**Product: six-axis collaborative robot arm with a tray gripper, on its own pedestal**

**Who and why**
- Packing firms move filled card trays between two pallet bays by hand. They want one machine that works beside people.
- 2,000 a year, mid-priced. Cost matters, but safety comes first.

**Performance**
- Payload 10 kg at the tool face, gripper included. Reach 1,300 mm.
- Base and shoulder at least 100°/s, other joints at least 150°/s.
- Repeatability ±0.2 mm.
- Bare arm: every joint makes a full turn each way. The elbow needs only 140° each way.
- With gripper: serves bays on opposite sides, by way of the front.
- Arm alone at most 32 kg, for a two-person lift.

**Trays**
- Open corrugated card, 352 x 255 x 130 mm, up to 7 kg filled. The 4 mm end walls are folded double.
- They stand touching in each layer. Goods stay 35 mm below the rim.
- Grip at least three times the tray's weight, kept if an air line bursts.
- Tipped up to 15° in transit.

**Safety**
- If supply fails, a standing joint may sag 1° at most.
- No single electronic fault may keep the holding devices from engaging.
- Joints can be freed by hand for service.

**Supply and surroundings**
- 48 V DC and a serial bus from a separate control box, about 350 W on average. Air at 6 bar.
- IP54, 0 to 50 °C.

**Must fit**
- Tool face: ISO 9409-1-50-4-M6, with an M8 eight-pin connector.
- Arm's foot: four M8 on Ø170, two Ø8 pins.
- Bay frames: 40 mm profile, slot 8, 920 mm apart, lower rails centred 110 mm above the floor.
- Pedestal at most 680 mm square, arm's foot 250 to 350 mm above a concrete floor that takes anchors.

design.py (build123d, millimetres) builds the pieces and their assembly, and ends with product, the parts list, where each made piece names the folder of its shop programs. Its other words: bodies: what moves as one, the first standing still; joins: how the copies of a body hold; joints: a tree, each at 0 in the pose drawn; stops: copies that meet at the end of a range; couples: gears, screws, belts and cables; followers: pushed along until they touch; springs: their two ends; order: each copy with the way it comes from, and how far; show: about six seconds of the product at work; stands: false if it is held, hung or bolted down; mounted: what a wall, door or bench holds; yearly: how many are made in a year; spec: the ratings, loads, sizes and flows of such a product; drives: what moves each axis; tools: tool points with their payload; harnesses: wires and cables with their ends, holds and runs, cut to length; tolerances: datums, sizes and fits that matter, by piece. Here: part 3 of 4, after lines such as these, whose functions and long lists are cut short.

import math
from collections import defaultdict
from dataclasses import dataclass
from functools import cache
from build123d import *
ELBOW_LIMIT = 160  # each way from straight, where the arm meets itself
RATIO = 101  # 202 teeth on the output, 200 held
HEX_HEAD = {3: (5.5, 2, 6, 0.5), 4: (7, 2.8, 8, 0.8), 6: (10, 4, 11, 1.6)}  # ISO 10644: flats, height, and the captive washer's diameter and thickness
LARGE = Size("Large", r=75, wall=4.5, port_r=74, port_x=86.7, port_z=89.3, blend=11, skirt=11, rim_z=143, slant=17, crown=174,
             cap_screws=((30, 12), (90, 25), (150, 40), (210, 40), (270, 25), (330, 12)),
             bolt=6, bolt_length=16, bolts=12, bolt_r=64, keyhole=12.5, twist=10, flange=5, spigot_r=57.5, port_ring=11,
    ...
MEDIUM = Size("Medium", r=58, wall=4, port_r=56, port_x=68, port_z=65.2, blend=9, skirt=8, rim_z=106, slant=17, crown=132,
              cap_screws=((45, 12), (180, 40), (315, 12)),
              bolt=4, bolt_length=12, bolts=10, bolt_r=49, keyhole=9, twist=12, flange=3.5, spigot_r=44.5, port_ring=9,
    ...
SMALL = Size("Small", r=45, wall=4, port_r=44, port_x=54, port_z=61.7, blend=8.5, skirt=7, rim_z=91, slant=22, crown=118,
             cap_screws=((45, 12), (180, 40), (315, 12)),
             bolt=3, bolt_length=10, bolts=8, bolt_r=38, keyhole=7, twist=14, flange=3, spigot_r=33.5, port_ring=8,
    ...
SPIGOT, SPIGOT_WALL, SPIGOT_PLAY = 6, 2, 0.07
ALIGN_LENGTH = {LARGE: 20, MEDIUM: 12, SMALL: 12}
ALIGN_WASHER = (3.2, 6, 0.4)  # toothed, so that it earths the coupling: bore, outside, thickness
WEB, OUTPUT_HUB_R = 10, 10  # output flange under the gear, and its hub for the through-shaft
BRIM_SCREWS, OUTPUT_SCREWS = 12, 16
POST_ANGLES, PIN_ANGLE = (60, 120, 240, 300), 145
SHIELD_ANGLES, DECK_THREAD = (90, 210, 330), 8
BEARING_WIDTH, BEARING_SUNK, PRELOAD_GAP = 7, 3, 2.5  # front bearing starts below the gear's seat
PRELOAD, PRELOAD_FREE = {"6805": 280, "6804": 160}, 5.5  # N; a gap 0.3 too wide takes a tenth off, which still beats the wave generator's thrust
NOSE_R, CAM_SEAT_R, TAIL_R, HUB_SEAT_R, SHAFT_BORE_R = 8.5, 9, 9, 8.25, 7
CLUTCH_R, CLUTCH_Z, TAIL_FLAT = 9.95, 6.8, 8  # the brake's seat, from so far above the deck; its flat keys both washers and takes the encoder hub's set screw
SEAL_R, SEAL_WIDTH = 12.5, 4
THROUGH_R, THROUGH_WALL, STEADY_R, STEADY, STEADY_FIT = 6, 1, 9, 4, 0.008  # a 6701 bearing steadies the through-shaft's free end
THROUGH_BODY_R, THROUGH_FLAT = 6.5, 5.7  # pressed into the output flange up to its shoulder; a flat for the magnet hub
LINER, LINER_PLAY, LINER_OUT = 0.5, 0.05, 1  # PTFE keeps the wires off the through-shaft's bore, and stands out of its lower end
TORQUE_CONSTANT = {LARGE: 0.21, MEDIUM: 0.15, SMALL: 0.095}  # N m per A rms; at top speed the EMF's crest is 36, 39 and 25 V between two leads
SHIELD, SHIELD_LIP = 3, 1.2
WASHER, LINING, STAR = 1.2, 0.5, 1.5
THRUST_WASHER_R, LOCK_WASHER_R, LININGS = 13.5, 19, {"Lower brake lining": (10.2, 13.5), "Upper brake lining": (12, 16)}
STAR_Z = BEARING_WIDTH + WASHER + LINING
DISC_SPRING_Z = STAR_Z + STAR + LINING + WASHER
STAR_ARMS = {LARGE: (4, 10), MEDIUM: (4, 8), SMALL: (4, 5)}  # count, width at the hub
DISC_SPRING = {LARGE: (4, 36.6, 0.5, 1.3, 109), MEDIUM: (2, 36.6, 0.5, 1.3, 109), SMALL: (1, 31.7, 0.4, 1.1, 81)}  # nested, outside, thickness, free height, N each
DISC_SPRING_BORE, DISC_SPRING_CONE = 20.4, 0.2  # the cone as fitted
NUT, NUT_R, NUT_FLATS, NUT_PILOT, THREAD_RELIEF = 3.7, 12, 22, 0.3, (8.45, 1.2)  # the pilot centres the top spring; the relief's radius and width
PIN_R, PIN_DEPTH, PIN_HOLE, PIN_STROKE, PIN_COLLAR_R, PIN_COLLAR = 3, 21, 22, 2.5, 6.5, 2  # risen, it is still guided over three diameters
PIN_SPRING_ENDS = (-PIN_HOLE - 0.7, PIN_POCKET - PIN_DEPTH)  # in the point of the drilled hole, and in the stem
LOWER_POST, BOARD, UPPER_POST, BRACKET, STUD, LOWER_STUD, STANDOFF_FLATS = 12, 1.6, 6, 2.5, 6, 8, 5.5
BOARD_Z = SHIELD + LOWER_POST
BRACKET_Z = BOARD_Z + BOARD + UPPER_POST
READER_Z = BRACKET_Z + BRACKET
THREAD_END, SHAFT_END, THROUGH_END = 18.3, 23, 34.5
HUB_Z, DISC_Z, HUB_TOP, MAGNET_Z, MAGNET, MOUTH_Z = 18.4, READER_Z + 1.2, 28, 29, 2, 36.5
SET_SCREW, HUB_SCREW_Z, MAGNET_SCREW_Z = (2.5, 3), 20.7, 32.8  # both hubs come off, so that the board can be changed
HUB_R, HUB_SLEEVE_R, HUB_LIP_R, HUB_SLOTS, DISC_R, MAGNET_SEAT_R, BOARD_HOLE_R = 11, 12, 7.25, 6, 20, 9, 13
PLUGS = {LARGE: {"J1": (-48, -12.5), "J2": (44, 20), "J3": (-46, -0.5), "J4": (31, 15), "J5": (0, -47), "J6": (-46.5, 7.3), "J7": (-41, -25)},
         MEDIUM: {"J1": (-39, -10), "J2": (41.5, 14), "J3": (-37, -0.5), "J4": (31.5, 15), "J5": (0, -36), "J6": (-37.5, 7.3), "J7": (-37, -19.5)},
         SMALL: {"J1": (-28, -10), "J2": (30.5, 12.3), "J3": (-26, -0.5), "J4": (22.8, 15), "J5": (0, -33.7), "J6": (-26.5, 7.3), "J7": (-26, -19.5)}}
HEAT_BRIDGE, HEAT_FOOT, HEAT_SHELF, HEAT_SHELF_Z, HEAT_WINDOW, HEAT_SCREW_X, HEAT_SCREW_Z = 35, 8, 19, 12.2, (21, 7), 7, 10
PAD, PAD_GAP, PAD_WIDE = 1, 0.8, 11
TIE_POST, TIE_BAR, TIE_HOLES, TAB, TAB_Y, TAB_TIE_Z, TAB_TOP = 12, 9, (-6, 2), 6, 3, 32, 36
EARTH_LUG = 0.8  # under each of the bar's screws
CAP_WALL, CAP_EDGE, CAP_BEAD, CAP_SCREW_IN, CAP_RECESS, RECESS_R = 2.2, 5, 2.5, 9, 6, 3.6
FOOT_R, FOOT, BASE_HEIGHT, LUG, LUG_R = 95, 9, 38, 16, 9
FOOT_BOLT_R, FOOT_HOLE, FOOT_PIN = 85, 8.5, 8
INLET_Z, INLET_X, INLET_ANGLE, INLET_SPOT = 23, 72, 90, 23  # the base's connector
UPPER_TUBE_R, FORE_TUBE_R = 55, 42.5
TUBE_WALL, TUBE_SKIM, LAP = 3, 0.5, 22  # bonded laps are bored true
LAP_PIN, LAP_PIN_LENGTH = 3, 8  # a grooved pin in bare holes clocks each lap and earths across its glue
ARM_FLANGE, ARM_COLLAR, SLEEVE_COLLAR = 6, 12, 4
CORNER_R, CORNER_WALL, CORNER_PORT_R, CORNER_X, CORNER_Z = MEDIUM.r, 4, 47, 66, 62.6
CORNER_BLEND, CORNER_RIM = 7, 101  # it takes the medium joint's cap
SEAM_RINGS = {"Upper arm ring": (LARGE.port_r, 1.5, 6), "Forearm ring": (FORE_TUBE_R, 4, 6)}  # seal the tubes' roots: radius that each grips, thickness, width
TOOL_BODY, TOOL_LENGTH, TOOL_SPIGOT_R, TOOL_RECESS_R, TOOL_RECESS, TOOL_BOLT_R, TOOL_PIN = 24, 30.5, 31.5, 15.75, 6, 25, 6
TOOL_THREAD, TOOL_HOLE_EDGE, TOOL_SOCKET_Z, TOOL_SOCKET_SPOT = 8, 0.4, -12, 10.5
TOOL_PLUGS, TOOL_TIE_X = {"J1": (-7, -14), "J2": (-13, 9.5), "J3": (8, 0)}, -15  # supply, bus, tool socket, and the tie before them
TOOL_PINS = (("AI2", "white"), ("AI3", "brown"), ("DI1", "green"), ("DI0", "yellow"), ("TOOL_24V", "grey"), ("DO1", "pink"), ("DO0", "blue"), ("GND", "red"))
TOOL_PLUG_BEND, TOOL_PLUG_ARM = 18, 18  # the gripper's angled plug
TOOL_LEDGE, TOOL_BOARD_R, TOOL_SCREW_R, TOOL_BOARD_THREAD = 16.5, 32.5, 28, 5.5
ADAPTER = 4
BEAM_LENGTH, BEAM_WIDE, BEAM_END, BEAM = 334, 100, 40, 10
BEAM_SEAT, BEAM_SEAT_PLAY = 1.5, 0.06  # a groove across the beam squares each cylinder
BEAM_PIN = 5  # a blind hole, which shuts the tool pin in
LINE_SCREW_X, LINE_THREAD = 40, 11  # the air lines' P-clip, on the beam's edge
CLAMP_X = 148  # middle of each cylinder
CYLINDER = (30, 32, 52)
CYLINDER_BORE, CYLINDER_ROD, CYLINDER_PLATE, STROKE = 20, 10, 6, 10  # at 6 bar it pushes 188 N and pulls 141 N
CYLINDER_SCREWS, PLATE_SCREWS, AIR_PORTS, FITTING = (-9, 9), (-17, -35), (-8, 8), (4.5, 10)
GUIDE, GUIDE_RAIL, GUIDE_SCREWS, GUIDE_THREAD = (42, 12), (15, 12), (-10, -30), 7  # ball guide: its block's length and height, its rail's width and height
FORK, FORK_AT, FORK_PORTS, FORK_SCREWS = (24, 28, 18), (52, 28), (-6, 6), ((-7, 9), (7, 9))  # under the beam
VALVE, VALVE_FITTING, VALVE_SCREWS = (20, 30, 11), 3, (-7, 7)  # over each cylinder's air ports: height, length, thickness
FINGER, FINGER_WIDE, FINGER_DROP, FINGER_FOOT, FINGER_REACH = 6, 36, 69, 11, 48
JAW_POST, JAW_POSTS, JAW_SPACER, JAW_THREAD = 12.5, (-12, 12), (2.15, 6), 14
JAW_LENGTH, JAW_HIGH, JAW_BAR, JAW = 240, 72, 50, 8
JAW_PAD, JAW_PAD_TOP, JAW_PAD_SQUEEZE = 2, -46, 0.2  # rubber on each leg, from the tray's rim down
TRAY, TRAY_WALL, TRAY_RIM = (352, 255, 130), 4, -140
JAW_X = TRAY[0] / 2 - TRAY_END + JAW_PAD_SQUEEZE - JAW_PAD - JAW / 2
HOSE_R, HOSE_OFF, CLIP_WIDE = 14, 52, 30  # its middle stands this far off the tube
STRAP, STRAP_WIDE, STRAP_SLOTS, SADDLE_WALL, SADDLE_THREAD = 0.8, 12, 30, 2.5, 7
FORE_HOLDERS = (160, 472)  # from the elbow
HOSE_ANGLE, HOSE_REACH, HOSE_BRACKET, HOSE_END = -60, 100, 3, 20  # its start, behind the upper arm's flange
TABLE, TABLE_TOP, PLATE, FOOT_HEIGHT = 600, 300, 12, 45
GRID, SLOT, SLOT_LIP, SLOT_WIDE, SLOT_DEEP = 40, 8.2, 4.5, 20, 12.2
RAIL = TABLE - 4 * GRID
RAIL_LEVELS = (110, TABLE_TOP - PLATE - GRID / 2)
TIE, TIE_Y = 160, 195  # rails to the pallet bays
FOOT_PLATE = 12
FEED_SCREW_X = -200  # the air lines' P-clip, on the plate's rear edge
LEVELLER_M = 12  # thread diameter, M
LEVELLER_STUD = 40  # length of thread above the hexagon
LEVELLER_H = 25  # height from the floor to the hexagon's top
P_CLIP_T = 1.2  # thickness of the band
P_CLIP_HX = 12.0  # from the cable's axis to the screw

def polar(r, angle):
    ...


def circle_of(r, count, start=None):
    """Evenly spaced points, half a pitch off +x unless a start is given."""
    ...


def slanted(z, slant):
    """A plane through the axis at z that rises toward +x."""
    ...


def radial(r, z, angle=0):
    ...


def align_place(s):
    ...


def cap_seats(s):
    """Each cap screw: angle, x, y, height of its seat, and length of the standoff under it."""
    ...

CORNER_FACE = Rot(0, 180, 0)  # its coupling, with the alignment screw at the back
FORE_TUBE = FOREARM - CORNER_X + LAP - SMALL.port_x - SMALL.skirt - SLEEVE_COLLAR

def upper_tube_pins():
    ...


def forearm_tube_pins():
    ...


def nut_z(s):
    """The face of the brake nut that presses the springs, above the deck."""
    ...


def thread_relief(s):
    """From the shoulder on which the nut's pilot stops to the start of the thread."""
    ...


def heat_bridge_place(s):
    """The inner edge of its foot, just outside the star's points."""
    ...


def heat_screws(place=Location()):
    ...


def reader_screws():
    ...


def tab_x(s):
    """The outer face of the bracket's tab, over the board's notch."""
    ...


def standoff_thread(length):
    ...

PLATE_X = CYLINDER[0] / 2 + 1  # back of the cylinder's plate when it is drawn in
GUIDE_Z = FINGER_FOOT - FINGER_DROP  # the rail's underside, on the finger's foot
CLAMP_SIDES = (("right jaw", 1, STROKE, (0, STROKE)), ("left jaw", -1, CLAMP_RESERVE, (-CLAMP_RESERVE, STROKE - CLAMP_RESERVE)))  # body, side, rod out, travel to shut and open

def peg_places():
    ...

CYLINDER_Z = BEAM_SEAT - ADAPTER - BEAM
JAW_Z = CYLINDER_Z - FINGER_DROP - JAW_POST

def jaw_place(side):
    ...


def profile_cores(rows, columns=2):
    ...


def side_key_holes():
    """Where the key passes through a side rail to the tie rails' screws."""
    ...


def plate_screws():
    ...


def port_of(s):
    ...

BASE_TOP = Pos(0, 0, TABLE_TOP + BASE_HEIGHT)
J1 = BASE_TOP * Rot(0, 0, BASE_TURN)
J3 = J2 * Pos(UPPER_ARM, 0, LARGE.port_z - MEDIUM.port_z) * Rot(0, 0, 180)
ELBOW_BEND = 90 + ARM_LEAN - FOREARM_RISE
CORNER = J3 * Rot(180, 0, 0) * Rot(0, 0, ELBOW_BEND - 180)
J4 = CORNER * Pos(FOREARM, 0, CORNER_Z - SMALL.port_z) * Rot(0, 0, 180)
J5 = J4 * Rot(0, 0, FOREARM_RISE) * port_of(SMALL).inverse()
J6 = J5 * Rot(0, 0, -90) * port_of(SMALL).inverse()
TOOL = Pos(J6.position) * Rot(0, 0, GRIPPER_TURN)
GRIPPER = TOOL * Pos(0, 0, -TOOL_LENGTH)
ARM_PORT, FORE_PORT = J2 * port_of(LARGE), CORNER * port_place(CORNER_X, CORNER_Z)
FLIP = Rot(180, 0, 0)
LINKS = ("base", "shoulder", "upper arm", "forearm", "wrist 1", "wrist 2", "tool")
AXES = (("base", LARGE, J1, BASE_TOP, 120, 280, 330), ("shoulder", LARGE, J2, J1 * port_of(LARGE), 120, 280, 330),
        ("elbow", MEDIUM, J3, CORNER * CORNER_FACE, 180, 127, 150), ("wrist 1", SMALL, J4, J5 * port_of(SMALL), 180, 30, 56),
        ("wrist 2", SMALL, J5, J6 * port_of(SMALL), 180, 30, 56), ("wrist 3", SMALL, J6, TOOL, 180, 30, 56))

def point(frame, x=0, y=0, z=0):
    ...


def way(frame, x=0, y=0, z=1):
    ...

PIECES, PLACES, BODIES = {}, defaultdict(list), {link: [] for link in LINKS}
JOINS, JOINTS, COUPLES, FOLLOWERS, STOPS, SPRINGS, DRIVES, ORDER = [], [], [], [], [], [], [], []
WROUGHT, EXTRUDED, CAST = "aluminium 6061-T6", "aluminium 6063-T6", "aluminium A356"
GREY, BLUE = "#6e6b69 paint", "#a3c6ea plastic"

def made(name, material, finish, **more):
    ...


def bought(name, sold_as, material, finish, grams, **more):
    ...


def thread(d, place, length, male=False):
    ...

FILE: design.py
for s, gear_grams, gear_peak, motor_grams, motor_torque in ((LARGE, (220, 1000, 770, 400, 460), 433, (530, 340, 550), 4), (MEDIUM, (130, 460, 360, 180, 200), 204, (240, 140, 225), 1.8),
                                                            (SMALL, (70, 215, 170, 60, 45), 70, (80, 35, 35), 0.42)):
    n = s.name
    made(f"{n} housing", CAST, GREY)
    made(f"{n} cap", "PC-ABS", BLUE)
    made(f"{n} cap gasket", "foam", "black rubber")  # closed-cell EPDM with an adhesive back
    made(f"{n} output flange", WROUGHT, "aluminium")
    made(f"{n} motor shaft", "alloy steel 42CrMo4", "bright steel",  # bar as sold, quenched and tempered
         threads=[thread(2 * TAIL_R, Pos(0, 0, s.deck + THREAD_END), s.deck + THREAD_END - thread_relief(s)[1], True)])
    made(f"{n} through-shaft", "stainless steel 304", "stainless steel")
    made(f"{n} end shield", WROUGHT, "aluminium")
    made(f"{n} brake star", "spring steel", "bright steel")
    made(f"{n} encoder bracket", "aluminium 5052-H32", "aluminium")
    made(f"{n} tie bar", "aluminium 5052-H32", "aluminium")
    made(f"{n} drive board", "FR4", "green")
    made(f"{n} slide ring", "PTFE", "grey plastic", flexible=True)
    made(f"{n} flat ring", "rubber NBR", "black rubber")
    gear = f"strain wave reducer, high-torque hat unit with crossed roller bearing, size {s.frame}, 100 to 1, {gear_peak} N m peak"
    output_threads = [thread(s.screw, Pos(*p, s.gear_z + s.spline) * FLIP, s.screw_length - WEB - s.spline + 2) for p in circle_of(s.output_screw_r, OUTPUT_SCREWS)]
    bought(f"{n} flexspline", gear, "alloy steel", "bright steel", gear_grams[0])
    bought(f"{n} output bearing outer ring", gear, "bearing steel", "blackened steel", gear_grams[1])
    bought(f"{n} output bearing inner ring", gear, "bearing steel", "bright steel", gear_grams[2], threads=output_threads)
    bought(f"{n} circular spline", gear, "ductile iron", "grey steel", gear_grams[3])
    bought(f"{n} wave generator", gear, "bearing steel", "bright steel", gear_grams[4])
    motor = f"frameless torque motor {2 * s.stator_r:g} x {s.stack}, 48 V, {motor_torque} N m at {motor_torque / TORQUE_CONSTANT[s]:.1f} A rms, {2100 if s is LARGE else 3100} rpm"
    bought(f"{n} motor stator", motor, "laminated silicon steel", "steel", motor_grams[0])
    bought(f"{n} motor windings", motor, "copper, potted", "copper", motor_grams[1])
    bought(f"{n} motor rotor", motor, "steel with neodymium magnets", "nickel", motor_grams[2])
    bought(f"{n} gear O-ring", f"ORING {2 * s.o_ring_r - 1.5:g}x1.5", "rubber NBR", "black rubber", 1)
    bought(f"{n} output O-ring", f"ORING {2 * s.output_ring_r - 1:g}x1", "rubber NBR", "black rubber", 0.2)
    _, across, thick, free, newtons = DISC_SPRING[s]
    bought(f"{n} brake disc spring", f"disc spring, series K, {across} x {DISC_SPRING_BORE} x {thick}, {free} free, {newtons} N at {thick + DISC_SPRING_CONE:g}",
           "spring steel", "blackened steel", round(0.0062 * (across ** 2 - DISC_SPRING_BORE ** 2) * thick, 1), flexible=True)
    bought(f"{n} shaft liner", f"PTFE tube 10 x 9, {SPIGOT + LINER_OUT + s.deck + THROUGH_END + LINER:g} long, flanged at one end", "PTFE", "white plastic", round(0.032 * (s.deck + 42), 1))
    PIECES[f"{n} gear screw"] = {"bought": f"ISO4762 M{s.screw}x{s.screw_length}"}
    bought(f"{n} coupling bolt", f"hexagon bolt with captive washer ISO 10644 M{s.bolt} x {s.bolt_length}, 10.9", "steel", "zinc steel", {3: 1, 4: 2.2, 6: 6.4}[s.bolt],
           threads=[thread(s.bolt, Location(), s.bolt_length - HEX_HEAD[s.bolt][3], True)])
    PIECES[f"Bearing {s.bearing} inner ring"] = {"bought": f"BEARING {s.bearing}"}
    PIECES[f"Bearing {s.bearing} outer ring"] = {"bought": f"BEARING {s.bearing}"}
    bought(f"Wave spring {s.bearing}", f"nested wave spring for bearing {s.bearing}, {PRELOAD_FREE} free, {PRELOAD[s.bearing]} N at {PRELOAD_GAP}", "spring steel", "blackened steel",
           round(0.08 * s.bearing_r, 1), flexible=True)
    PIECES[f"Alignment screw M3x{ALIGN_LENGTH[s]}"] = {"bought": f"ISO4762 M3x{ALIGN_LENGTH[s]}"}

made("Brake pin", "alloy steel 42CrMo4", "bright steel")
made("Brake nut", "free-cutting steel 11SMnPb30", "blackened steel", threads=[thread(2 * TAIL_R, Pos(0, 0, NUT), NUT + NUT_PILOT)])
made("Brake pin spring", "stainless steel 304", "stainless steel")
made("Brake thrust washer", "spring steel", "bright steel")
made("Brake lock washer", "spring steel", "bright steel")
made("Heat bridge", EXTRUDED, "aluminium")
made("Encoder hub", WROUGHT, "aluminium")
made("Magnet hub", WROUGHT, "aluminium")
made("Base", CAST, "aluminium")
made("Upper arm flange", WROUGHT, "aluminium")
made("Upper arm tube", EXTRUDED, "aluminium")
made("Upper arm sleeve", WROUGHT, "aluminium")
made("Elbow corner", CAST, GREY)
made("Forearm tube", EXTRUDED, "aluminium")
made("Forearm sleeve", WROUGHT, "aluminium")
for name in SEAM_RINGS:
    made(name, "rubber NBR", "black rubber")
made("Tool flange", WROUGHT, "aluminium")
made("Tool board", "FR4", "green")
made("Flange adapter", WROUGHT, "aluminium")
made("Gripper beam", WROUGHT, "aluminium")
made("Gripper finger", EXTRUDED, "black anodised")
made("Jaw spacer", WROUGHT, "black anodised")
made("Gripper jaw", WROUGHT, "aluminium")
made("Jaw peg", "steel C45", "blackened steel")
made("Jaw pad", "rubber NBR", "black rubber")
made("Hose bracket", "stainless steel 304", "stainless steel")
made("Pedestal plate", "mild steel S235", "zinc steel")
made("Pedestal leg", EXTRUDED, "aluminium")
made("Pedestal rail", EXTRUDED, "aluminium")
made("Pedestal side rail", EXTRUDED, "aluminium")
made("Tie rail", EXTRUDED, "aluminium")
bought("Bearing 6701 inner ring", "ball bearing 6701-ZZ, 12 x 18 x 4", "bearing steel", "bright steel", 1.1)
bought("Bearing 6701 outer ring", PIECES["Bearing 6701 inner ring"]["bought"], "bearing steel", "bright steel", 2)
bought("Lip seal", "rotary shaft seal 17 x 25 x 4, NBR", "rubber NBR", "black rubber", 2)
for name, (inner, outer) in LININGS.items():
    bought(name, f"ground friction lining {2 * outer:g} x {2 * inner:g} x {LINING} for torque limiters, friction 0.3 to 0.4 dry on steel", "phenolic laminate", "#5a4034 plastic",
           round(0.003 * (outer ** 2 - inner ** 2), 2))
bought("Lap pin", f"grooved pin ISO 8740 {LAP_PIN} x {LAP_PIN_LENGTH}, for a drilled hole", "steel", "zinc steel", 0.44)
bought("Alignment washer", "toothed lock washer DIN 6797 A 3.2", "spring steel", "zinc steel", 0.05)
bought("Brake solenoid", "tubular push solenoid 24 V 3 W, 192 ohm, 2.5 N at 48 V (25% duty), holds 2 N at 0.75 W, stroke 3, for board mounting", "steel and copper", "zinc steel", 12)
bought("Brake solenoid plunger", PIECES["Brake solenoid"]["bought"], "soft iron", "bright steel", 3)
bought("Thermal pad", f"thermal gap pad {HEAT_BRIDGE} x {PAD_WIDE} x {PAD}, 3 W/mK, insulating, self-adhesive on one side", "silicone", "grey rubber", 1.1, flexible=True)
bought("Optical encoder disc", "optical encoder kit, 1080 lines, 5 V", "stainless steel", "nickel", 4)
bought("Optical encoder reader", PIECES["Optical encoder disc"]["bought"], "glass-epoxy", "light grey plastic", 2)
bought("Magnetic encoder ring", "magnetic encoder ring and reader 24, bore 18, absolute, BiSS-C, 5 V", "steel", "black plastic", 3)
bought("Magnetic encoder reader", PIECES["Magnetic encoder ring"]["bought"], "glass-epoxy", "#5a4034 plastic", 2)
bought("Base connector", "hybrid panel connector M16, 2 x 20 A, earth and 2 signal pins, 60 V, with seal and potted leads", "brass", "nickel", 35, threads=[thread(16, Location(), 10, True)])
bought("Tool connector", "circular connector M8, 8 pins, panel, 30 V, 1.5 A, with seal and leads", "brass", "nickel", 5,
       threads=[{**thread(8, place, length, True), "pitch": 1} for place, length in ((Location(), 7), (Pos(0, 0, 9), 6))])
bought("Tool plug", "circular cable socket M8, 8 pins, angled, 30 V, 1.5 A, moulded on two leads", "PA6", "black plastic", 6, threads=[{**thread(8, Pos(0, 0, 9), 5.5), "pitch": 1}])
bought("Clamp cylinder", f"air cylinder {CYLINDER_BORE} x {STROKE} with ball guide 15 (21.6 N m), double acting, 6 bar, side ports tapped round for a valve block, reed switch 24 V",
       "aluminium", "#e6e6e6 paint", 170, threads=[thread(5, Pos(0, y, 0), 8) for y in CYLINDER_SCREWS]
       + [thread(3, radial(CYLINDER[1] / 2, z - CYLINDER[2] / 2, 90), 6) for z in VALVE_SCREWS])
bought("Clamp cylinder slide", PIECES["Clamp cylinder"]["bought"], "steel", "blackened steel", 70,
       threads=[thread(4, Pos(0, y, 0) * radial(PLATE_X + CYLINDER_PLATE, z), CYLINDER_PLATE) for y, z in zip(CYLINDER_SCREWS, PLATE_SCREWS)])
bought("Clamp cylinder rail", PIECES["Clamp cylinder"]["bought"], "bearing steel", "blackened steel", 70,
       threads=[thread(4, Pos(x, 0, GUIDE_Z) * FLIP, GUIDE_THREAD) for x in GUIDE_SCREWS])
bought("Air fork", "air distributor block, 10 bar, two lines in and four out, push-in fittings for 4 mm hose", "aluminium", "aluminium", 45)
bought("Check valve", "double pilot-operated check valve block, 10 bar, flanged over two ports 16 apart, with seals and push-in fittings for 4 mm hose", "aluminium", "aluminium", 20)
bought("Tray", "corrugated tray {} x {} x {}".format(*TRAY), "card", "#c48c55 paint", 250, prop=True)
bought("Hose clip", "conduit holder, hinged, for 28 mm conduit", "PA6", "black plastic", 30)
bought("Hose cuff", "conduit end sleeve, 28 mm", "PA6", "black plastic", 6)
bought("Air coupling", "conduit end M16 x 1.5 with two push-in couplings for 4 mm hose, 10 bar", "PA6", "black plastic", 22, threads=[thread(16, Location(), 14, True)])
bought("Line clip", "nylon P-clip 8 mm, 10 wide, M4, black", "PA6", "black plastic", 0.75, flexible=True)
PIECES["Line clip bolt"] = PIECES["Medium coupling bolt"]
bought("Levelling foot stud", "steel levelling foot M12 x 40, base 45 with a lug for a floor anchor, 1000 kg, 1 kN pull", "steel", "zinc steel", 57,
       threads=[thread(LEVELLER_M, Pos(0, 0, LEVELLER_STUD), LEVELLER_STUD, True)])
bought("Levelling foot base", PIECES["Levelling foot stud"]["bought"], "steel", "black paint", 190)
bought("Foot plate", "base plate 80 x 80, M12, for slot 8 profile", "aluminium", "black paint", 185, threads=[thread(LEVELLER_M, Pos(0, 0, FOOT_PLATE), FOOT_PLATE)])
bought("Forearm strap", "worm-drive tube clamp 85 with saddle M5", "stainless steel", "stainless steel", 85, threads=[thread(5, radial(FORE_TUBE_R + HOSE_OFF - HOSE_R - 14, 0), SADDLE_THREAD)])
for length in (UPPER_POST, LOWER_POST, 25, 40):
    bought(f"Standoff M3x{length}", f"male-female hexagon standoff M3 x {length} + {STUD}, 5.5 across flats, brass", "brass", "nickel", round(0.223 * length, 1),
           threads=[thread(3, Pos(0, 0, -0.75), STUD - 0.75, True), thread(3, Pos(0, 0, length), standoff_thread(length))])
bought("Board standoff", f"male-female hexagon standoff M3 x {LOWER_POST} + {LOWER_STUD}, 5.5 across flats, steel", "steel", "zinc steel", 2.6,
       threads=[thread(3, Pos(0, 0, -0.75), LOWER_STUD - 0.75, True), thread(3, Pos(0, 0, LOWER_POST), standoff_thread(LOWER_POST))])
CAP_SCREWS = {"Reader screw": (2, 6), "Board screw": (3, 6), "Cap screw": (3, 6), "Earth screw": (3, 8), "Shield screw": (3, 10), "Heat bridge screw": (3, 10),
              "Fork screw": (3, 25), "Valve screw": (3, 16), "Finger screw": (4, 12), "Guide screw": (4, 16), "Jaw screw": (4, 35), "Cylinder screw": (5, 16), "Clip screw": (5, 16),
              "Arm flange screw": (6, 16), "Hose bracket screw": (6, 20), "Tool screw": (6, 20), "Base bolt": (8, 25)}
for name, (d, length) in CAP_SCREWS.items():
    PIECES[name] = {"bought": f"ISO4762 M{d}x{length}"}
PIECES.update({"Rail screw": {"bought": "ISO7380 M8x20"}, "Plate screw": {"bought": "ISO10642 M8x25"}, "Air coupling nut": {"bought": "ISO4035 M16x1.5"},
               "Base pin": {"bought": f"ISO2338 {FOOT_PIN}x20"}, "Tool pin": {"bought": f"ISO2338 {TOOL_PIN}x16"}, "Foot nut": {"bought": "ISO4035 M12"},
               "Set screw": {"bought": "ISO4026 M{}x{}".format(*SET_SCREW)}})


# ================================================================ copies, joins and order
# Screws, standoffs and brake nuts are set with medium thread lock, but not the caps' screws, which bear on PC-ABS.
# Glue is retaining compound on small round seats, and epoxy on stators, linings and tubes.
def put(piece, place, body):
    PLACES[piece].append(place)
    BODIES.setdefault(body, []).append(copy := f"{piece}-{len(PLACES[piece])}")
    return copy


def step(copies, frame=None, sign=1, travel=60, **more):
    """One step of the order, along the frame's z."""
    names = [copies] if isinstance(copies, str) else copies
    return {"put": names, **({"from": way(frame, z=sign), "travel": travel} if frame is not None else {}), **more}


def screws(piece, places, body, travel=30):
    return step([put(piece, place, body) for place in places], places[0], travel=travel)


def group(name, steps):
    ORDER.append({"group": name, "steps": steps})
    return "@" + name

def joint_module(k):
    """One joint, built and tried on the bench. Gives the copies that wiring and cap need."""
    name, s, at, output, speed, rated, peak = AXES[k]
    case, out = (LINKS[k + 1], LINKS[k]) if k < 2 else (LINKS[k], LINKS[k + 1])
    rotor, star, brake, plunger = (f"{name} {part}" for part in ("rotor", "brake star", "brake pin", "brake plunger"))
    n, deck = s.name, at * Pos(0, 0, s.deck)
    front, pin_at = at * Pos(0, 0, s.seat - BEARING_SUNK), deck * Pos(*polar(s.post_r, PIN_ANGLE))
    posts = [deck * Pos(*polar(s.post_r, angle)) * Rot(0, 0, angle) for angle in POST_ANGLES]

    # motor
    housing = put(f"{n} housing", at, case)
    stator = [put(f"{n} motor {part}", at * Pos(0, 0, s.stack_z), case) for part in ("stator", "windings")]
    preload = put(f"Wave spring {s.bearing}", front * Pos(0, 0, -PRELOAD_GAP), case)
    shaft = put(f"{n} motor shaft", at * Rot(0, 0, s.key_angle), rotor)
    magnets = put(f"{n} motor rotor", at * Pos(0, 0, s.stack_z), rotor)
    bearings = [[put(f"Bearing {s.bearing} inner ring", place, rotor), put(f"Bearing {s.bearing} outer ring", place, case)] for place in (front, deck)]
    shield = put(f"{n} end shield", deck, case)
    spindle = group(f"{name} shaft", [step(shaft), step(magnets, at, travel=80), step(bearings[0], at, -1), step(bearings[1], at)])
    JOINS.extend([[stator[0], housing, "glue"], [magnets, shaft, "glue"], [bearings[0][0], shaft, "press"], [bearings[1][0], shaft, "press"]])
    steps = [step(housing), step(stator, at, travel=130), step(preload, at, travel=130), step(spindle, at, travel=180), step(shield, at, travel=80),
             screws("Shield screw", [deck * Pos(*polar(s.post_r, angle), SHIELD) for angle in SHIELD_ANGLES], case, 80),
             screws("Board standoff", [p * Pos(0, 0, SHIELD) for p in posts], case, 80)]

    # gear and output
    gear = [put(f"{n} flexspline", at, case), put(f"{n} output bearing outer ring", at, case), put(f"{n} output bearing inner ring", output, out),
            put(f"{n} circular spline", output, out), put(f"{n} wave generator", at, rotor)]
    flange = put(f"{n} output flange", output, out)
    seal = put("Lip seal", output * Pos(0, 0, s.gear_z - SEAL_WIDTH), out)
    through = put(f"{n} through-shaft", at * Rot(0, 0, s.key_angle), out)
    carrier = group(f"{name} output", [step(flange), step(through, at), step(seal, at, travel=150)])
    JOINS.extend([[gear[4], shaft, "press"], [seal, flange, "press"], [through, flange, "press"]])
    steps += [step(put(f"{n} gear O-ring", at * Pos(0, 0, s.seat - 0.6), case), at, -1), step(gear, at, -1),
              screws(f"{n} gear screw", [at * Pos(*p, s.race_z) * FLIP for p in circle_of(s.brim_screw_r, BRIM_SCREWS)], case, 60),
              step(put(f"{n} output O-ring", output * Pos(0, 0, s.gear_z + 0.4), out), at, -1), step(carrier, at, -1, 150),
              screws(f"{n} gear screw", [output * Pos(*p, s.gear_z - WEB) * FLIP for p in circle_of(s.output_screw_r, OUTPUT_SCREWS)], out, 60)]

    # brake: the pin is drawn released; risen, it stops the star's next arm, within 0.9 degrees of the joint
    keyed, (nested, _, thick, *_) = deck * Rot(0, 0, s.key_angle), DISC_SPRING[s]
    washers = [put("Brake thrust washer", keyed * Pos(0, 0, BEARING_WIDTH), rotor), put("Brake lock washer", keyed * Pos(0, 0, DISC_SPRING_Z - WASHER), rotor)]
    linings = [put(piece, deck * Pos(0, 0, z), rotor) for piece, z in zip(LININGS, (STAR_Z - LINING, STAR_Z + STAR))]
    wheel = put(f"{n} brake star", deck * Pos(0, 0, STAR_Z) * Rot(0, 0, PIN_ANGLE + 180 / STAR_ARMS[s][0]), star)
    JOINS.extend([lining, washer, "glue"] for lining, washer in zip(linings, washers))
    stack = [group(f"{name} thrust washer", [step(washers[0]), step(linings[0], at)]), wheel, group(f"{name} lock washer", [step(washers[1]), step(linings[1], at, -1)]),
             *(put(f"{n} brake disc spring", deck * Pos(0, 0, DISC_SPRING_Z + i * thick), rotor) for i in range(nested)), put("Brake nut", deck * Pos(0, 0, nut_z(s)), rotor)]
    spring, pin = put("Brake pin spring", pin_at * Pos(0, 0, PIN_SPRING_ENDS[0]), case), put("Brake pin", pin_at, brake)
    board = put(f"{n} drive board", deck * Pos(0, 0, BOARD_Z), case)
    solenoid = [put("Brake solenoid", pin_at * Pos(0, 0, BOARD_Z + BOARD), case), put("Brake solenoid plunger", pin_at * Pos(0, 0, BOARD_Z + BOARD), plunger)]
    JOINS.append([solenoid[0], board, "solder"])
    steps += [step(copy, at, travel=80) for copy in (*stack, spring, pin)]
    if s is not SMALL:
        foot = deck * heat_bridge_place(s)
        bridge, pad = put("Heat bridge", foot, case), put("Thermal pad", foot * Pos(0, HEAT_SHELF - PAD_WIDE / 2, BOARD_Z - PAD_GAP), case)
        JOINS.append([pad, bridge, "glue"])
        steps += [step(bridge, at, travel=80), screws("Heat bridge screw", [foot * Pos(*p, HEAT_SCREW_Z) for p in heat_screws()], case, 80), step(pad, at, travel=80)]
    steps += [step(group(f"{name} board", [step(board), step(solenoid, at)]), at, travel=80),
              screws(f"Standoff M3x{UPPER_POST}", [p * Pos(0, 0, BOARD_Z + BOARD) for p in posts], case, 60)]

    # encoders
    bracket = put(f"{n} encoder bracket", deck * Pos(0, 0, BRACKET_Z), case)
    steady_at = deck * Pos(0, 0, HUB_TOP - STEADY)
    hub, disc = put("Encoder hub", keyed, rotor), put("Optical encoder disc", deck * Pos(0, 0, DISC_Z), rotor)
    steady = [put("Bearing 6701 inner ring", steady_at, out), put("Bearing 6701 outer ring", steady_at, rotor)]
    collar, ring = put("Magnet hub", keyed, out), put("Magnetic encoder ring", deck * Pos(0, 0, MAGNET_Z), out)
    readers = [put("Optical encoder reader", deck * Pos(0, 0, READER_Z), case), put("Magnetic encoder reader", deck * Pos(0, 0, READER_Z) * Rot(0, 0, 180), case)]
    JOINS.extend([[disc, hub, "glue"], [steady[1], hub, "glue"], [ring, collar, "glue"]])
    steps += [step(bracket, at), screws("Board screw", [p * Pos(0, 0, READER_Z) for p in posts[::3]], case, 60),
              screws(f"Standoff M3x{TIE_POST}", [p * Pos(0, 0, READER_Z) for p in posts[1:3]], case, 60),
              step(group(f"{name} disc", [step(hub), step(disc, at), step(steady, at)]), at),
              screws("Set screw", [keyed * radial(TAIL_FLAT + SET_SCREW[1], HUB_SCREW_Z)], rotor, s.post_r - HUB_SLEEVE_R),
              step(put(f"{n} shaft liner", at, out), at, travel=160),
              step(group(f"{name} magnet", [step(collar), step(ring, at, -1)]), at),
              screws("Set screw", [keyed * radial(THROUGH_FLAT + SET_SCREW[1], MAGNET_SCREW_Z)], out, 5),
              step(readers, at), screws("Reader screw", [deck * Pos(*p, READER_Z + 4) for p in reader_screws()], case, 60)]
    bar = put(f"{n} tie bar", deck * Pos(0, 0, READER_Z + TIE_POST), case)
    earth = screws("Earth screw", [p * Pos(0, 0, READER_Z + TIE_POST + BRACKET + EARTH_LUG) for p in posts[1:3]], case, 60)
    steps += [step(bar, at), earth]

    travel = [ELBOW_BEND - ELBOW_LIMIT, ELBOW_BEND + ELBOW_LIMIT] if s is MEDIUM else [-360, 360]
    JOINTS.extend([{"name": name, "type": "hinge", "on": LINKS[k], "moves": LINKS[k + 1], "at": point(at), "axis": way(at), "range": travel},
                   {"name": rotor, "type": "hinge", "on": case, "moves": rotor, "at": point(deck), "axis": way(at)},
                   {"name": star, "type": "hinge", "on": rotor, "moves": star, "at": point(deck, z=STAR_Z + STAR / 2), "axis": way(at), "holds_by": [linings[1], wheel]},
                   {"name": plunger, "type": "slide", "on": case, "moves": plunger, "at": point(pin_at, z=READER_Z), "axis": way(at), "range": [0, PIN_STROKE]},
                   {"name": brake, "type": "slide", "on": case, "moves": brake, "at": point(pin_at), "axis": way(at), "range": [0, PIN_STROKE]}])
    FOLLOWERS.append({"joint": brake, "between": [pin, solenoid[1]], "toward": 1})
    COUPLES.append({"follows": rotor, "drive": name, "ratio": -RATIO if k < 2 else RATIO, "between": [gear[4], gear[0] if k < 2 else gear[3]], "unit": True})
    STOPS.extend({"joint": plunger, "at": end, "between": solenoid[::-1]} for end in (0, PIN_STROKE))
    SPRINGS.append({"copy": spring, "from": [case, point(pin_at, z=PIN_SPRING_ENDS[0])], "to": [brake, point(pin_at, z=PIN_SPRING_ENDS[1])]})
    DRIVES.append({"joint": name, "by": [stator[0], magnets], "rated": rated, "peak": peak, "speed": speed, "brake": True})
    return {"unit": group(f"{name} joint", steps), "case": case, "out": out, "board": board, "windings": stator[1], "readers": readers, "bracket": bracket, "bar": bar,
            "earth": earth["put"]}


def alignment(s, face, body):
    spot = face * align_place(s)
    return screws("Alignment washer", [spot], body), screws(f"Alignment screw M3x{ALIGN_LENGTH[s]}", [spot * Pos(0, 0, ALIGN_WASHER[2])], body)


def couple(s, face, body, coming, keyholes_come):
    """Steps of a coupling: bolts in the tapped half, keyholes over their heads, a twist to the stop, alignment screw and rings."""
    bolts = screws(f"{s.name} coupling bolt", [face * Rot(0, 0, (k + 0.5) * 360 / s.bolts) * Pos(s.bolt_r, 0, s.flange) * Rot(0, 0, 30) for k in range(s.bolts)], body)
    sign = 1 if keyholes_come else -1  # the bolts are only started here, and tightened through the gap after the twist
    if keyholes_come:
        ORDER.append(bolts)
    else:
        next(g for g in ORDER if g.get("group") == coming[1:])["steps"].append(bolts)
    ORDER.extend([step(coming, face, sign, turn={"at": point(face), "axis": way(face), "angle": -sign * s.twist}),
                  *alignment(s, face, body),
                  step(put(f"{s.name} slide ring", face, body), in_place="opened"),
                  step(put(f"{s.name} flat ring", face, body), in_place="opened")])  # it is closed, waits on the port and is stretched into place


MODULES = [joint_module(k) for k in range(len(AXES))]
FLOOR, QUARTERS = Location(), [Rot(0, 0, angle) for angle in range(0, 360, 90)]

# pedestal: each rail slides down the legs' slots with its four screws started, which are then tightened through the key holes
ORDER.append(step([put("Pedestal leg", q * Pos(TABLE / 2 - GRID, TABLE / 2 - GRID, FOOT_HEIGHT), "base") for q in QUARTERS]))
for k, (x, y, _) in enumerate((leg.position for leg in PLACES["Pedestal leg"]), 1):
    sole, lug = Pos(x, y, FOOT_HEIGHT - FOOT_PLATE), Rot(0, 0, math.copysign(90, -y))  # the lug lies under the side rail
    foot = [put(f"Levelling foot {part}", Pos(x, y, LEVELLER_H) * lug, "base") for part in ("stud", "base")]
    ORDER.extend([step(put("Foot plate", sole, "base"), FLOOR, -1, 30), screws("Plate screw", [sole * Pos(*p) * FLIP for p in profile_cores(2)], "base"),
                  step(group(f"foot {k}", [step(foot), step(put("Foot nut", sole * FLIP, "base"), FLOOR)]), FLOOR, -1, 40)])
for level in RAIL_LEVELS:
    for k, q in enumerate(QUARTERS):
        place, tied = q * Pos(TABLE / 2 - GRID, 0, level) * Rot(90, 0, 0), level == RAIL_LEVELS[0] and k % 2 == 0
        rail = put("Pedestal side rail" if tied else "Pedestal rail", place, "base")
        steps = [step(rail)]
        for face, end in zip(side_key_holes() if tied else (), (1, -1)):  # the tie rails slide in from its ends
            tie = put("Tie rail", place * face * Pos(0, 0, TIE / 2), "base")
            steps.append(step(group(tie.lower(), [step(tie), screws("Rail screw", [place * face * Pos(0, 0, -SLOT_LIP) * FLIP], "base")]), place, end))
        steps += [screws("Rail screw", [place * end * Pos(*p, RAIL / 2 + SLOT_LIP) for p in profile_cores(1)], "base") for end in (Location(), FLIP)]
        ORDER.append(step(group(rail.lower(), steps), FLOOR, travel=TABLE_TOP - level + GRID))
ORDER.extend([step(put("Pedestal plate", Pos(0, 0, TABLE_TOP - PLATE), "base"), FLOOR), screws("Plate screw", [Pos(*p, TABLE_TOP) for p in plate_screws()], "base"),
              screws("Base pin", [Pos(*p, TABLE_TOP - PLATE) for p in circle_of(FOOT_BOLT_R, 2, 0)], "base"),
              step(put("Base", Pos(0, 0, TABLE_TOP), "base"), FLOOR), screws("Base bolt", [Pos(*p, TABLE_TOP + LUG) for p in circle_of(FOOT_BOLT_R, 4)], "base"),
              screws("Base connector", [INLET := radial(INLET_X, TABLE_TOP + INLET_Z, INLET_ANGLE)], "base")])
JOINS.extend([f"Base pin-{k}", "Pedestal plate-1", "press"] for k in (1, 2))

# base and shoulder joints
couple(LARGE, BASE_TOP, "base", MODULES[0]["unit"], True)
couple(LARGE, J1 * port_of(LARGE), "shoulder", MODULES[1]["unit"], True)

# upper arm and elbow joint
tube = group("upper arm tube", [step(put("Upper arm tube", ARM_PORT * Pos(0, 0, ARM_COLLAR), "upper arm")), step(put("Upper arm flange", ARM_PORT, "upper arm"), ARM_PORT, -1),
                                step(put("Upper arm sleeve", J3 * port_of(MEDIUM), "upper arm"), ARM_PORT),
                                *(screws("Lap pin", [ARM_PORT * Pos(0, 0, ARM_COLLAR) * spot], "upper arm") for spot in upper_tube_pins())])
JOINS.extend([["Upper arm flange-1", "Upper arm tube-1", "glue"], ["Upper arm sleeve-1", "Upper arm tube-1", "glue"], ["Upper arm ring-1", "Upper arm flange-1", "press"]])
HOSE_PLATE = ARM_PORT * Pos(0, 0, ARM_FLANGE) * Rot(0, 0, HOSE_ANGLE)
flange_holes = circle_of(LARGE.bolt_r, LARGE.bolts)
under_bracket = [p for p in flange_holes if math.dist(p, polar(LARGE.bolt_r, HOSE_ANGLE)) < 20]
ORDER.extend([step(tube, ARM_PORT), step(put("Hose bracket", HOSE_PLATE, "upper arm"), ARM_PORT),
              screws("Arm flange screw", [ARM_PORT * Pos(*p, ARM_FLANGE) for p in flange_holes if p not in under_bracket], "upper arm"),
              screws("Hose bracket screw", [ARM_PORT * Pos(*p, ARM_FLANGE + HOSE_BRACKET) for p in under_bracket], "upper arm"),
              *alignment(LARGE, ARM_PORT, "upper arm"),
              step(put("Upper arm ring", ARM_PORT * Pos(0, 0, -1), "upper arm"), in_place="opened")])  # stretched into place like the flat rings
couple(MEDIUM, J3 * port_of(MEDIUM), "upper arm", MODULES[2]["unit"], False)

# forearm and wrist
STRAPS = [FORE_PORT * Pos(0, 0, at - CORNER_X) * Rot(0, 0, 90) for at in FORE_HOLDERS]
straps = [put("Forearm strap", frame, "forearm") for frame in STRAPS]
JOINS.extend([strap, "Forearm tube-1", "clamp"] for strap in straps)
tube = group("forearm tube", [step(put("Elbow corner", CORNER, "forearm")), step(put("Forearm tube", FORE_PORT * Pos(0, 0, -LAP), "forearm"), FORE_PORT),
                              step(put("Forearm ring", FORE_PORT, "forearm"), FORE_PORT, travel=FORE_TUBE),
                              step(straps, FORE_PORT, travel=FORE_TUBE), step(put("Forearm sleeve", J4 * port_of(SMALL), "forearm"), FORE_PORT),
                              *(screws("Lap pin", [FORE_PORT * Pos(0, 0, -LAP) * spot], "forearm") for spot in forearm_tube_pins())])
JOINS.extend([f"Lap pin-{k}", f"{piece}-1", "press"] for k, piece in enumerate(("Upper arm flange", "Upper arm sleeve", "Elbow corner", "Forearm sleeve"), 1))
JOINS.extend([["Forearm tube-1", "Elbow corner-1", "glue"], ["Forearm sleeve-1", "Forearm tube-1", "glue"], ["Forearm ring-1", "Forearm tube-1", "press"]])
couple(MEDIUM, CORNER * CORNER_FACE, "forearm", tube, False)
for k, frame in ((3, J4), (4, J5), (5, J6)):
    couple(SMALL, frame * port_of(SMALL), LINKS[k], MODULES[k]["unit"], False)

# tool flange
TOOL_SOCKET = TOOL * radial(SMALL.r - 1, TOOL_SOCKET_Z)
couple(SMALL, TOOL, "tool", group("tool end", [
    step(put("Tool flange", TOOL, "tool")), screws("Tool connector", [TOOL_SOCKET], "tool"), step(put("Tool board", TOOL * Pos(0, 0, -TOOL_LEDGE), "tool"), TOOL),
    screws("Board screw", [TOOL * Pos(*p, BOARD - TOOL_LEDGE) for p in circle_of(TOOL_SCREW_R, 2)], "tool")]), False)

# gripper: two like clamps press their pads outward on the tray's end walls, next to its corners. The right one pushes to its end and places the tray;
# the left one pulls, and stops on the wall with 141 N. That gives 169 N of friction at 0.6, and the eight pegs bear 88 N more: 3.3 times an 8 kg tray.
# Each ball guide takes 16 N m. If a line bursts, the check valve on each cylinder keeps the grip.
# It also keeps the cylinder under pressure when the air is off, so it must be bought with vent buttons, for service.
beam = group("beam", [step(put("Gripper beam", GRIPPER * Pos(0, 0, -ADAPTER - BEAM), "tool")), step(put("Flange adapter", GRIPPER, "tool"), GRIPPER),
                      step(put("Tool pin", GRIPPER * Pos(TOOL_BOLT_R, 0, -ADAPTER - BEAM_PIN), "tool"), GRIPPER)])
ORDER.extend([step(beam, GRIPPER, -1), screws("Tool screw", [GRIPPER * Pos(*p, -ADAPTER - BEAM) * FLIP for p in circle_of(TOOL_BOLT_R, 4)], "tool")])
FORK_TOP = GRIPPER * Pos(*FORK_AT, -ADAPTER - BEAM)
ORDER.extend([step(put("Air fork", FORK_TOP, "tool"), GRIPPER, -1), screws("Fork screw", [FORK_TOP * Pos(*p, -FORK[2]) * FLIP for p in FORK_SCREWS], "tool"),
              screws("Tool plug", [TOOL_SOCKET], "tool")])
CLAMPS, JAWS_OPEN = [], {body: travel[1] for body, _, _, travel in CLAMP_SIDES}
for body, side, out, travel in CLAMP_SIDES:
    top, flat = GRIPPER * Pos(side * CLAMP_X, 0, CYLINDER_Z), GRIPPER * jaw_place(side)
    plate = top * Pos(PLATE_X + CYLINDER_PLATE + out, 0, 0)
    port_face = top * radial(CYLINDER[1] / 2, -CYLINDER[2] / 2, 90)
    cylinder = [put("Clamp cylinder", top, "tool"), put("Clamp cylinder slide", top * Pos(out, 0, 0), body)]
    jaw, pegs = put("Gripper jaw", flat, body), [put("Jaw peg", flat * Pos(*p), body) for p in peg_places()]
    pads = [put("Jaw pad", flat * place, body) for place in (Pos(0, 0, JAW), Pos(0, 0, JAW + JAW_PAD) * Rot(0, 180, 0))]
    hanger = group(body, [step(jaw), step(pegs, flat), step(pads, flat), step([put("Jaw spacer", GRIPPER * Pos(side * JAW_X, y, JAW_Z), body) for y in JAW_POSTS], top),
                          step(put("Gripper finger", plate, body), top), screws("Jaw screw", [top * Pos(side * (JAW_X - CLAMP_X), y, GUIDE_Z) for y in JAW_POSTS], body, 100)])
    ORDER.extend([step([*cylinder, put("Clamp cylinder rail", plate, body)], top, -1),
                  screws("Cylinder screw", [top * Pos(0, y, BEAM - BEAM_SEAT) for y in CYLINDER_SCREWS], "tool"), step(hanger, top * radial(0, 0)),
                  screws("Guide screw", [plate * Pos(x, 0, -FINGER_DROP) * FLIP for x in GUIDE_SCREWS], body),
                  screws("Finger screw", [plate * Pos(0, y, 0) * radial(FINGER, z) for y, z in zip(CYLINDER_SCREWS, PLATE_SCREWS)], body),
                  step(put("Check valve", port_face, "tool"), port_face), screws("Valve screw", [port_face * Pos(x, 0, VALVE[2]) for x in VALVE_SCREWS], "tool")])
    JOINS.extend([copy, jaw, "glue"] for copy in pegs + pads)
    JOINTS.append({"name": body, "type": "slide", "on": "tool", "moves": body, "at": point(top, z=-CYLINDER[2] / 2), "axis": way(top, -side, 0, 0), "range": list(travel)})
    STOPS.extend({"joint": body, "at": end, "between": cylinder[::-1]} for end in travel)
    DRIVES.append({"joint": body, "by": cylinder, "rated": 140, "peak": 188, "speed": 100})
    CLAMPS.append((cylinder[0], top))

# what holds the hose and its lines
HOLDERS = [(put("Hose clip", middle, "forearm"), middle) for middle in (frame * Pos(FORE_TUBE_R + HOSE_OFF, 0, 0) for frame in STRAPS)]
for clip, middle in HOLDERS:
    ORDER.extend([step(clip, middle * radial(0, 0)), screws("Clip screw", [middle * radial(-HOSE_R - 6, 0)], "forearm", 60)])
ORDER.append(step(put("Hose cuff", HOLDERS[-1][1] * Pos(0, 0, CLIP_WIDE / 2), "forearm"), FORE_PORT, travel=15))
JOINS.append(["Hose cuff-1", HOLDERS[-1][0], "press"])
FEED_CLIP = Pos(FEED_SCREW_X, 0, 0) * radial(TABLE / 2, TABLE_TOP - PLATE / 2, 90) * Rot(0, 0, 90)
HOSE_START, LINE_CLIP = HOSE_PLATE * Pos(HOSE_REACH, 0, HOSE_BRACKET), GRIPPER * Pos(LINE_SCREW_X, 0, 0) * radial(BEAM_WIDE / 2, -ADAPTER - BEAM / 2, 90)
ORDER.extend([step(put("Air coupling", HOSE_START, "upper arm"), HOSE_START), screws("Air coupling nut", [HOSE_START * Pos(0, 0, -HOSE_BRACKET) * FLIP], "upper arm", 14)])
for seat, body in ((LINE_CLIP, "tool"), (FEED_CLIP, "base")):
    ORDER.extend([step(put("Line clip", seat * Rot(0, 0, 90) * Pos(-P_CLIP_HX, 0, 0), body), seat, travel=15),
                  screws("Line clip bolt", [seat * Pos(0, 0, 2 * P_CLIP_T + 0.2)], body, 15)])

# caps, once all is plugged in
CAPPED = [(module["case"], s, at) for module, (_, s, at, *_) in zip(MODULES, AXES)] + [("forearm", MEDIUM, CORNER * Pos(0, 0, CORNER_RIM - MEDIUM.rim_z))]
for case, s, at in CAPPED:
    seats, cap, gasket = cap_seats(s), put(f"{s.name} cap", at, case), put(f"{s.name} cap gasket", at * Location(slanted(s.rim_z, s.slant)), case)
    JOINS.append([gasket, cap, "glue"])
    ORDER.extend([step([put(f"Standoff M3x{length}", at * Pos(x, y, z - CAP_WALL - length) * Rot(0, 0, angle), case) for angle, x, y, z, length in seats], at),
                  step(group(cap.lower(), [step(cap), step(gasket, at, -1)]), at), screws("Cap screw", [at * Pos(*seat[1:4]) for seat in seats], case)])

# the tray comes away when both jaws open
ORDER.append(step(put("Tray", GRIPPER, "tray"), GRIPPER, -1, aside={copy: [joint["range"][1] * v for v in joint["axis"]] for joint in JOINTS[-2:] for copy in BODIES[joint["moves"]]}))
JOINTS.append({"name": "tray", "type": "slide", "on": "tool", "moves": "tray", "at": point(GRIPPER, z=TRAY_RIM), "axis": way(GRIPPER, z=-1), "range": [0, 60],
               "loose": True, "after": JAWS_OPEN})


# ================================================================ wiring
# Supply: 48 V, 8 A without end and 20 A peak, from the control box through the base connector. The box is left out. It holds the
#   10 A fuse for the AWG16 as far as the elbow, whose board has a 5 A fuse for the thinner wires beyond, and the braking resistor,
#   which stays on the arm's side of its contactors.
# Stop: category 1. The drives brake the arm and drop the pins, and then the box cuts the 48 V. A drive that loses bus or supply brakes
#   by itself. On each board a second controller can cut the gate drivers' 12 V and the brake's 48 V, whatever the first one does.
#   Both read these back, try each switch at every start, compare their findings on a link of their own, and answer the box on the bus,
#   which cuts the 48 V on a fault or on silence.
# Earth: a green-yellow wire as thick as the supply, from the base connector's shell to both screws of each tie bar in turn, and on to the
#   tool board's supply plug. A pin through each glued lap earths the tubes. The box joins 0 V to earth, so that a chafed wire blows its fuse;
#   on each board 4.7 nF and 1 megohm lead from 0 V to one post.
# Rails on each drive board: 12 V 1 A (gate drivers), 5 V 2 A (encoders, brake switch), 3.3 V 0.25 A (controllers, bus, current amplifiers).
# Rails on the tool board: 24 V 0.6 A (tool socket), 5 V (output switches) and 3.3 V.
# Motors: the three-phase bridge of their own board, plug J5. Rated / peak, rms: large 19 / 22.2 A, medium 12 / 14.1 A, small 4.4 / 8.3 A.
#   The supply gives only their power, and the controller plans the moves so that all six stay within its 20 A.
# Brakes: between a high-side and a low-side switch on the same board, to which the solenoid is soldered; 48 V for 0.3 s, then chopped to 72 mA, which is 1 W.
#   The drive eases the star off the pin before it lifts the brake.
# Encoders: the motor's on J6 (A, B, index), the output's on J7 (BiSS-C). Current and temperature are sensed on the board.
# From board to board run supply pair, RS-485 pair and earth, all fine-stranded. They are twisted in the two tubes and before the plugs. Where a joint makes
#   full turns they lie loose, side by side in the shaft's liner and in a loop round its axis beyond, and are tied on both sides.
#   Their crimped contacts and the lug pass the shaft; the contacts are pushed out of their housings to change a joint.
# Clamp cylinders: two air lines, grip and release, from their valve at the control box to the upper arm, and on in the outside hose.
#   Their switches go to the tool socket: DI1 tells that the right jaw is open, DI0 that the left one has stopped on a wall and not at its end.
HARNESSES = []
MOTOR_LEADS = {LARGE: (12, 19, 3.1), MEDIUM: (16, 12, 2.2), SMALL: (20, 4.4, 1.6)}  # gauge, amps, pitch
LEAD_LENGTHS = {LARGE: {"J1": 34, "J2": 43, "J3": 34, "J4": 45, "J5": 135, "J6": 70, "J7": 65},
                MEDIUM: {"J1": 25, "J2": 26, "J3": 30, "J4": 38, "J5": 110, "J6": 65, "J7": 60},
                SMALL: {"J1": 21, "J2": 25, "J3": 25, "J4": 36, "J5": 95, "J6": 55, "J7": 50}}
EARTH_LENGTHS = {LARGE: (95, 45), MEDIUM: (75, 36), SMALL: (60, 25)}  # from the port's tie and from the shaft's to their lugs
TAILS, BUNDLE_R = ("supply", "bus", "earth"), {16: 2.25, 20: 1.6, 22: 1.45}  # the radius goes by the supply's gauge
BAR_TOP = READER_Z + TIE_POST + BRACKET
ARCH = {LARGE: 54, MEDIUM: 42, SMALL: 42}  # of the wires over the supply's plugs
WIRED, TOOL_WIRED = (f"{piece}-{len(PLACES[piece])}" for piece in ("Clip screw", "Board screw"))  # each bundle is passed through as its coupling is made, and plugged in last


def harness(name, first, second, length, points, wires, after=WIRED):
    HARNESSES.append({"name": name, "after": after, "ends": {"a": first, "b": second}, "runs": [["a", length, *points, "b"]],
                      "wires": [[net, f"a.{pin}", f"b.{pin}", wire, amps] for pin, (net, wire, amps) in enumerate(wires, 1)]})


def deck_of(k):
    return AXES[k][2] * Pos(0, 0, AXES[k][1].deck)


def plug(k, ref, **more):
    return {"board": MODULES[k]["board"], "ref": ref, "out": way(AXES[k][2]), **more}


def earth_lug(k, end, out, *path):
    s, deck = AXES[k][1], deck_of(k)
    lug = {"on": MODULES[k]["earth"][end], "by": "ring M3", "at": point(deck, *polar(s.post_r, POST_ANGLES[1 + end]), BAR_TOP), "out": way(deck, *out, 0), "row": way(deck)}
    return lug, [EARTH_LENGTHS[s][end], *(point(deck, *p) for p in path)]


def service_loop(frame, r, heights, start=0):
    """Points a sixth of a turn apart about a joint's axis."""
    return [point(frame, *polar(r, start + 60 * k), z) for k, z in enumerate(heights)]


def shaft_side(k, gauge):
    """One end of a bundle: supply plug, bus plug and earth lug, each with its length and way to the tie; the tie; and the way on down the through-shaft."""
    s, deck = AXES[k][1], deck_of(k)
    x, y, z = -s.post_r / 2, sum(TIE_HOLES) / 2, BAR_TOP + BUNDLE_R[gauge]
    plugs = [(plug(k, ref, fitted_in_place=True, keyed="the shaft's side of the board"), [LEAD_LENGTHS[s][ref], point(deck, PLUGS[s][ref][0] + 3, (PLUGS[s][ref][1] + y) / 2, top)])
             for ref, top in (("J1", ARCH[s] - 2), ("J3", z - 2))]
    plugs.append(earth_lug(k, 1, (-0.4, 1), (x - 10, y - 5, z + 3)))
    path = [(-5, y / 2, z - 2), (0.5, 0, HUB_TOP), (0, 0, 0), (0, 0, -SPIGOT - s.deck)]
    return plugs, {"tie": MODULES[k]["bar"], "at": point(deck, x, y, z), "along": way(deck, 1, 0, 0)}, [point(deck, *p) for p in path]


def port_side(k, gauge, **more):
    """The same at the side port."""
    s, deck = AXES[k][1], deck_of(k)
    x = tab_x(s) + BUNDLE_R[gauge]
    plugs = [(plug(k, ref, keyed="the port's side of the board"), [LEAD_LENGTHS[s][ref], point(deck, (PLUGS[s][ref][0] + x) / 2, (PLUGS[s][ref][1] + TAB_Y) / 2, top)])
             for ref, top in (("J2", ARCH[s]), ("J4", TAB_TOP + 6))]
    plugs.append(earth_lug(k, 0, (1, 0.2 if s is SMALL else -0.4), (x - 8, TAB_Y + 4, TAB_TOP + 9)))
    path = [(x + 2, TAB_Y, BRACKET_Z)] if k in (0, 4, 5) else [(s.port_x, TAB_Y, SHIELD + 5)]
    return plugs, {"tie": MODULES[k]["bracket"], "at": point(deck, x, TAB_Y, TAB_TIE_Z), "along": way(deck), **more}, [point(deck, *p) for p in path]


def inlet_side():
    """No plugs and no tie: the connector's potting holds its leads."""
    return [], {"on": "Base connector-1", "by": "lead", "at": point(INLET, z=-10), "out": way(INLET, z=-1), "row": way(INLET, 0, 1, 0), "pitch": 2.5}, []


def tool_side(gauge):
    z = BOARD - TOOL_LEDGE + BUNDLE_R[gauge]
    plugs = [({"board": "Tool board-1", "ref": ref, "out": way(TOOL, -1, 0, 0), "after": TOOL_WIRED}, [length, point(TOOL, x, TOOL_PLUGS[ref][1] / 2, z + 1)])
             for ref, length, x in (("J1", 27, -27), ("J2", 20, -24))]
    return plugs, {"tie": "Tool board-1", "at": point(TOOL, TOOL_TIE_X, 0, z), "along": way(TOOL, 1, 0, 0), "after": TOOL_WIRED}, []


# name, from, points between, to, the supply's gauge and amps, free length between the ties
BUNDLES = (("Base", inlet_side(), service_loop(BASE_TOP, 32, (-24, -26, -28, -30, -31), INLET_ANGLE + 40), shaft_side(0, 16), 16, 8, 400),
           ("Shoulder", port_side(0, 16), service_loop(AXES[1][3], 31, (-21, -20, -20, -20, -20), -40 - 240)[::-1], shaft_side(1, 16), 16, 7, 380),
           ("Upper arm", port_side(1, 16), [point(ARM_PORT, z=z) for z in (100, 350)], port_side(2, 16, after=MODULES[2]["bracket"]), 16, 5, 560),
           ("Forearm", shaft_side(2, 20), [point(CORNER, 15, 0, CORNER_Z - 17), *(point(FORE_PORT, z=z) for z in (50, 350))], port_side(3, 20), 20, 3.5, 790),
           ("Wrist 1", shaft_side(3, 22), service_loop(AXES[3][3], 18, (-14, -14, -14, -15, -16), -50 - 240), port_side(4, 22), 22, 2.5, 250),
           ("Wrist 2", shaft_side(4, 22), service_loop(AXES[4][3], 18, (-14, -14, -14, -15, -16), -50 - 240), port_side(5, 22), 22, 1.5, 250),
           ("Tool", shaft_side(5, 22), service_loop(TOOL, 17, (-8, -7, -7, -8), -90), tool_side(22), 22, 0.5, 235))
for name, first, between, second, gauge, amps, length in BUNDLES:
    ends, holds, pins = {}, {}, []
    via = ["a", length, *first[2], *between, *second[2][::-1], "b"]
    runs = [{"via": via, "cover": "twisted"} if name in ("Upper arm", "Forearm") else via]
    for side, (plugs, held, _) in (("a", first), ("b", second)):
        (holds if plugs else ends)[side] = held
        for tail, (end, lead) in zip(TAILS, plugs):
            ends[f"{side} {tail}"] = end
            run = [f"{side} {tail}", *lead, side]
            runs.append(run if tail == "earth" else {"via": run, "cover": "twisted"})
        contacts = ("supply.1", "supply.2", "bus.1", "bus.2", "earth.1" if f"{side} earth" in ends else "supply.3")
        pins.append([f"{side} {contact}" if plugs else f"{side}.{pin}" for pin, contact in enumerate(contacts, 1)])
    wires = (("GND", f"AWG{gauge} PTFE flex black", amps), ("+48V_WRIST>+48V" if name == "Forearm" else "+48V", f"AWG{gauge} PTFE flex red", amps),
             ("RS485_A", "AWG26 PTFE flex white", 0.05), ("RS485_B", "AWG26 PTFE flex black", 0.05), ("PE", f"AWG{gauge} PTFE flex green-yellow"))
    HARNESSES.append({"name": name, "after": WIRED, "ends": ends, "holds": holds, "runs": runs, "wires": [[net, a, b, *wire] for a, b, (net, *wire) in zip(*pins, wires)]})

for k, (name, s, at, *_) in enumerate(AXES):
    deck, (gauge, amps, pitch) = deck_of(k), MOTOR_LEADS[s]
    leads = {"on": MODULES[k]["windings"], "by": "lead", "at": point(deck, s.winding_r, 0, -1 - s.end_turns / 2), "out": way(deck, 1, 0, 0), "row": way(deck, 0, 1, 0), "pitch": pitch}
    path = [(s.post_r + 3, -2.5, 7), (s.post_r + 3, -3.5, BRACKET_Z), (*polar(s.post_r - 2, -30), ARCH[s] - 5), (11, PLUGS[s]["J5"][1] + 3, ARCH[s] + 3)]
    harness(f"{name} motor", leads, plug(k, "J5", after=WIRED), LEAD_LENGTHS[s]["J5"], [point(deck, *p) for p in path],
            [(f"PHASE_{p}", f"AWG{gauge} PTFE {colour}", amps) for p, colour in zip("UVW", ("yellow", "green", "blue"))], MODULES[k]["windings"])
    optical, magnetic = MODULES[k]["readers"]
    for kind, reader, ref, root, bend, nets in (("motor", optical, "J6", (0, 24, READER_Z + 5), (-s.post_r / 2, 13, BAR_TOP + 3), ("ENC_A", "ENC_B", "ENC_Z")),
                                                ("output", magnetic, "J7", (0, -24, MAGNET_Z + 4), (-s.post_r / 2, -19, BAR_TOP + 3), ("BISS_MA", "BISS_SLO"))):
        lead = {"on": reader, "by": "lead", "at": point(deck, *root), "out": way(deck), "row": way(deck, 1, 0, 0), "pitch": 0.8}
        harness(f"{name} {kind} encoder", lead, plug(k, ref), LEAD_LENGTHS[s][ref], [point(deck, *bend)],
                [(net, f"AWG30 PTFE {colour}", 0.06) for net, colour in zip(("GND", "+5V", *nets), ("black", "red", "white", "yellow", "blue"))])

harness("Tool socket", {"on": "Tool connector-1", "by": "lead", "at": point(TOOL_SOCKET, z=-7), "out": way(TOOL_SOCKET, z=-1), "row": way(TOOL, 0, 1, 0), "pitch": 0.8},
        {"board": "Tool board-1", "ref": "J3", "out": way(TOOL, 1, 0, 0), "fitted_in_place": True}, 24, [], [(net, f"AWG28 {colour}", 0.6) for net, colour in TOOL_PINS], TOOL_WIRED)

switches = {"name": "Clamp switches", "holds": {}, "runs": [], "cables": [],
            "ends": {"plug": {"on": "Tool connector-1", "drawn": "Tool plug-1", "by": "M8 8", "at": point(TOOL_SOCKET, 0, TOOL_PLUG_ARM, TOOL_PLUG_BEND), "out": way(TOOL, 0, 1, 0)}}}
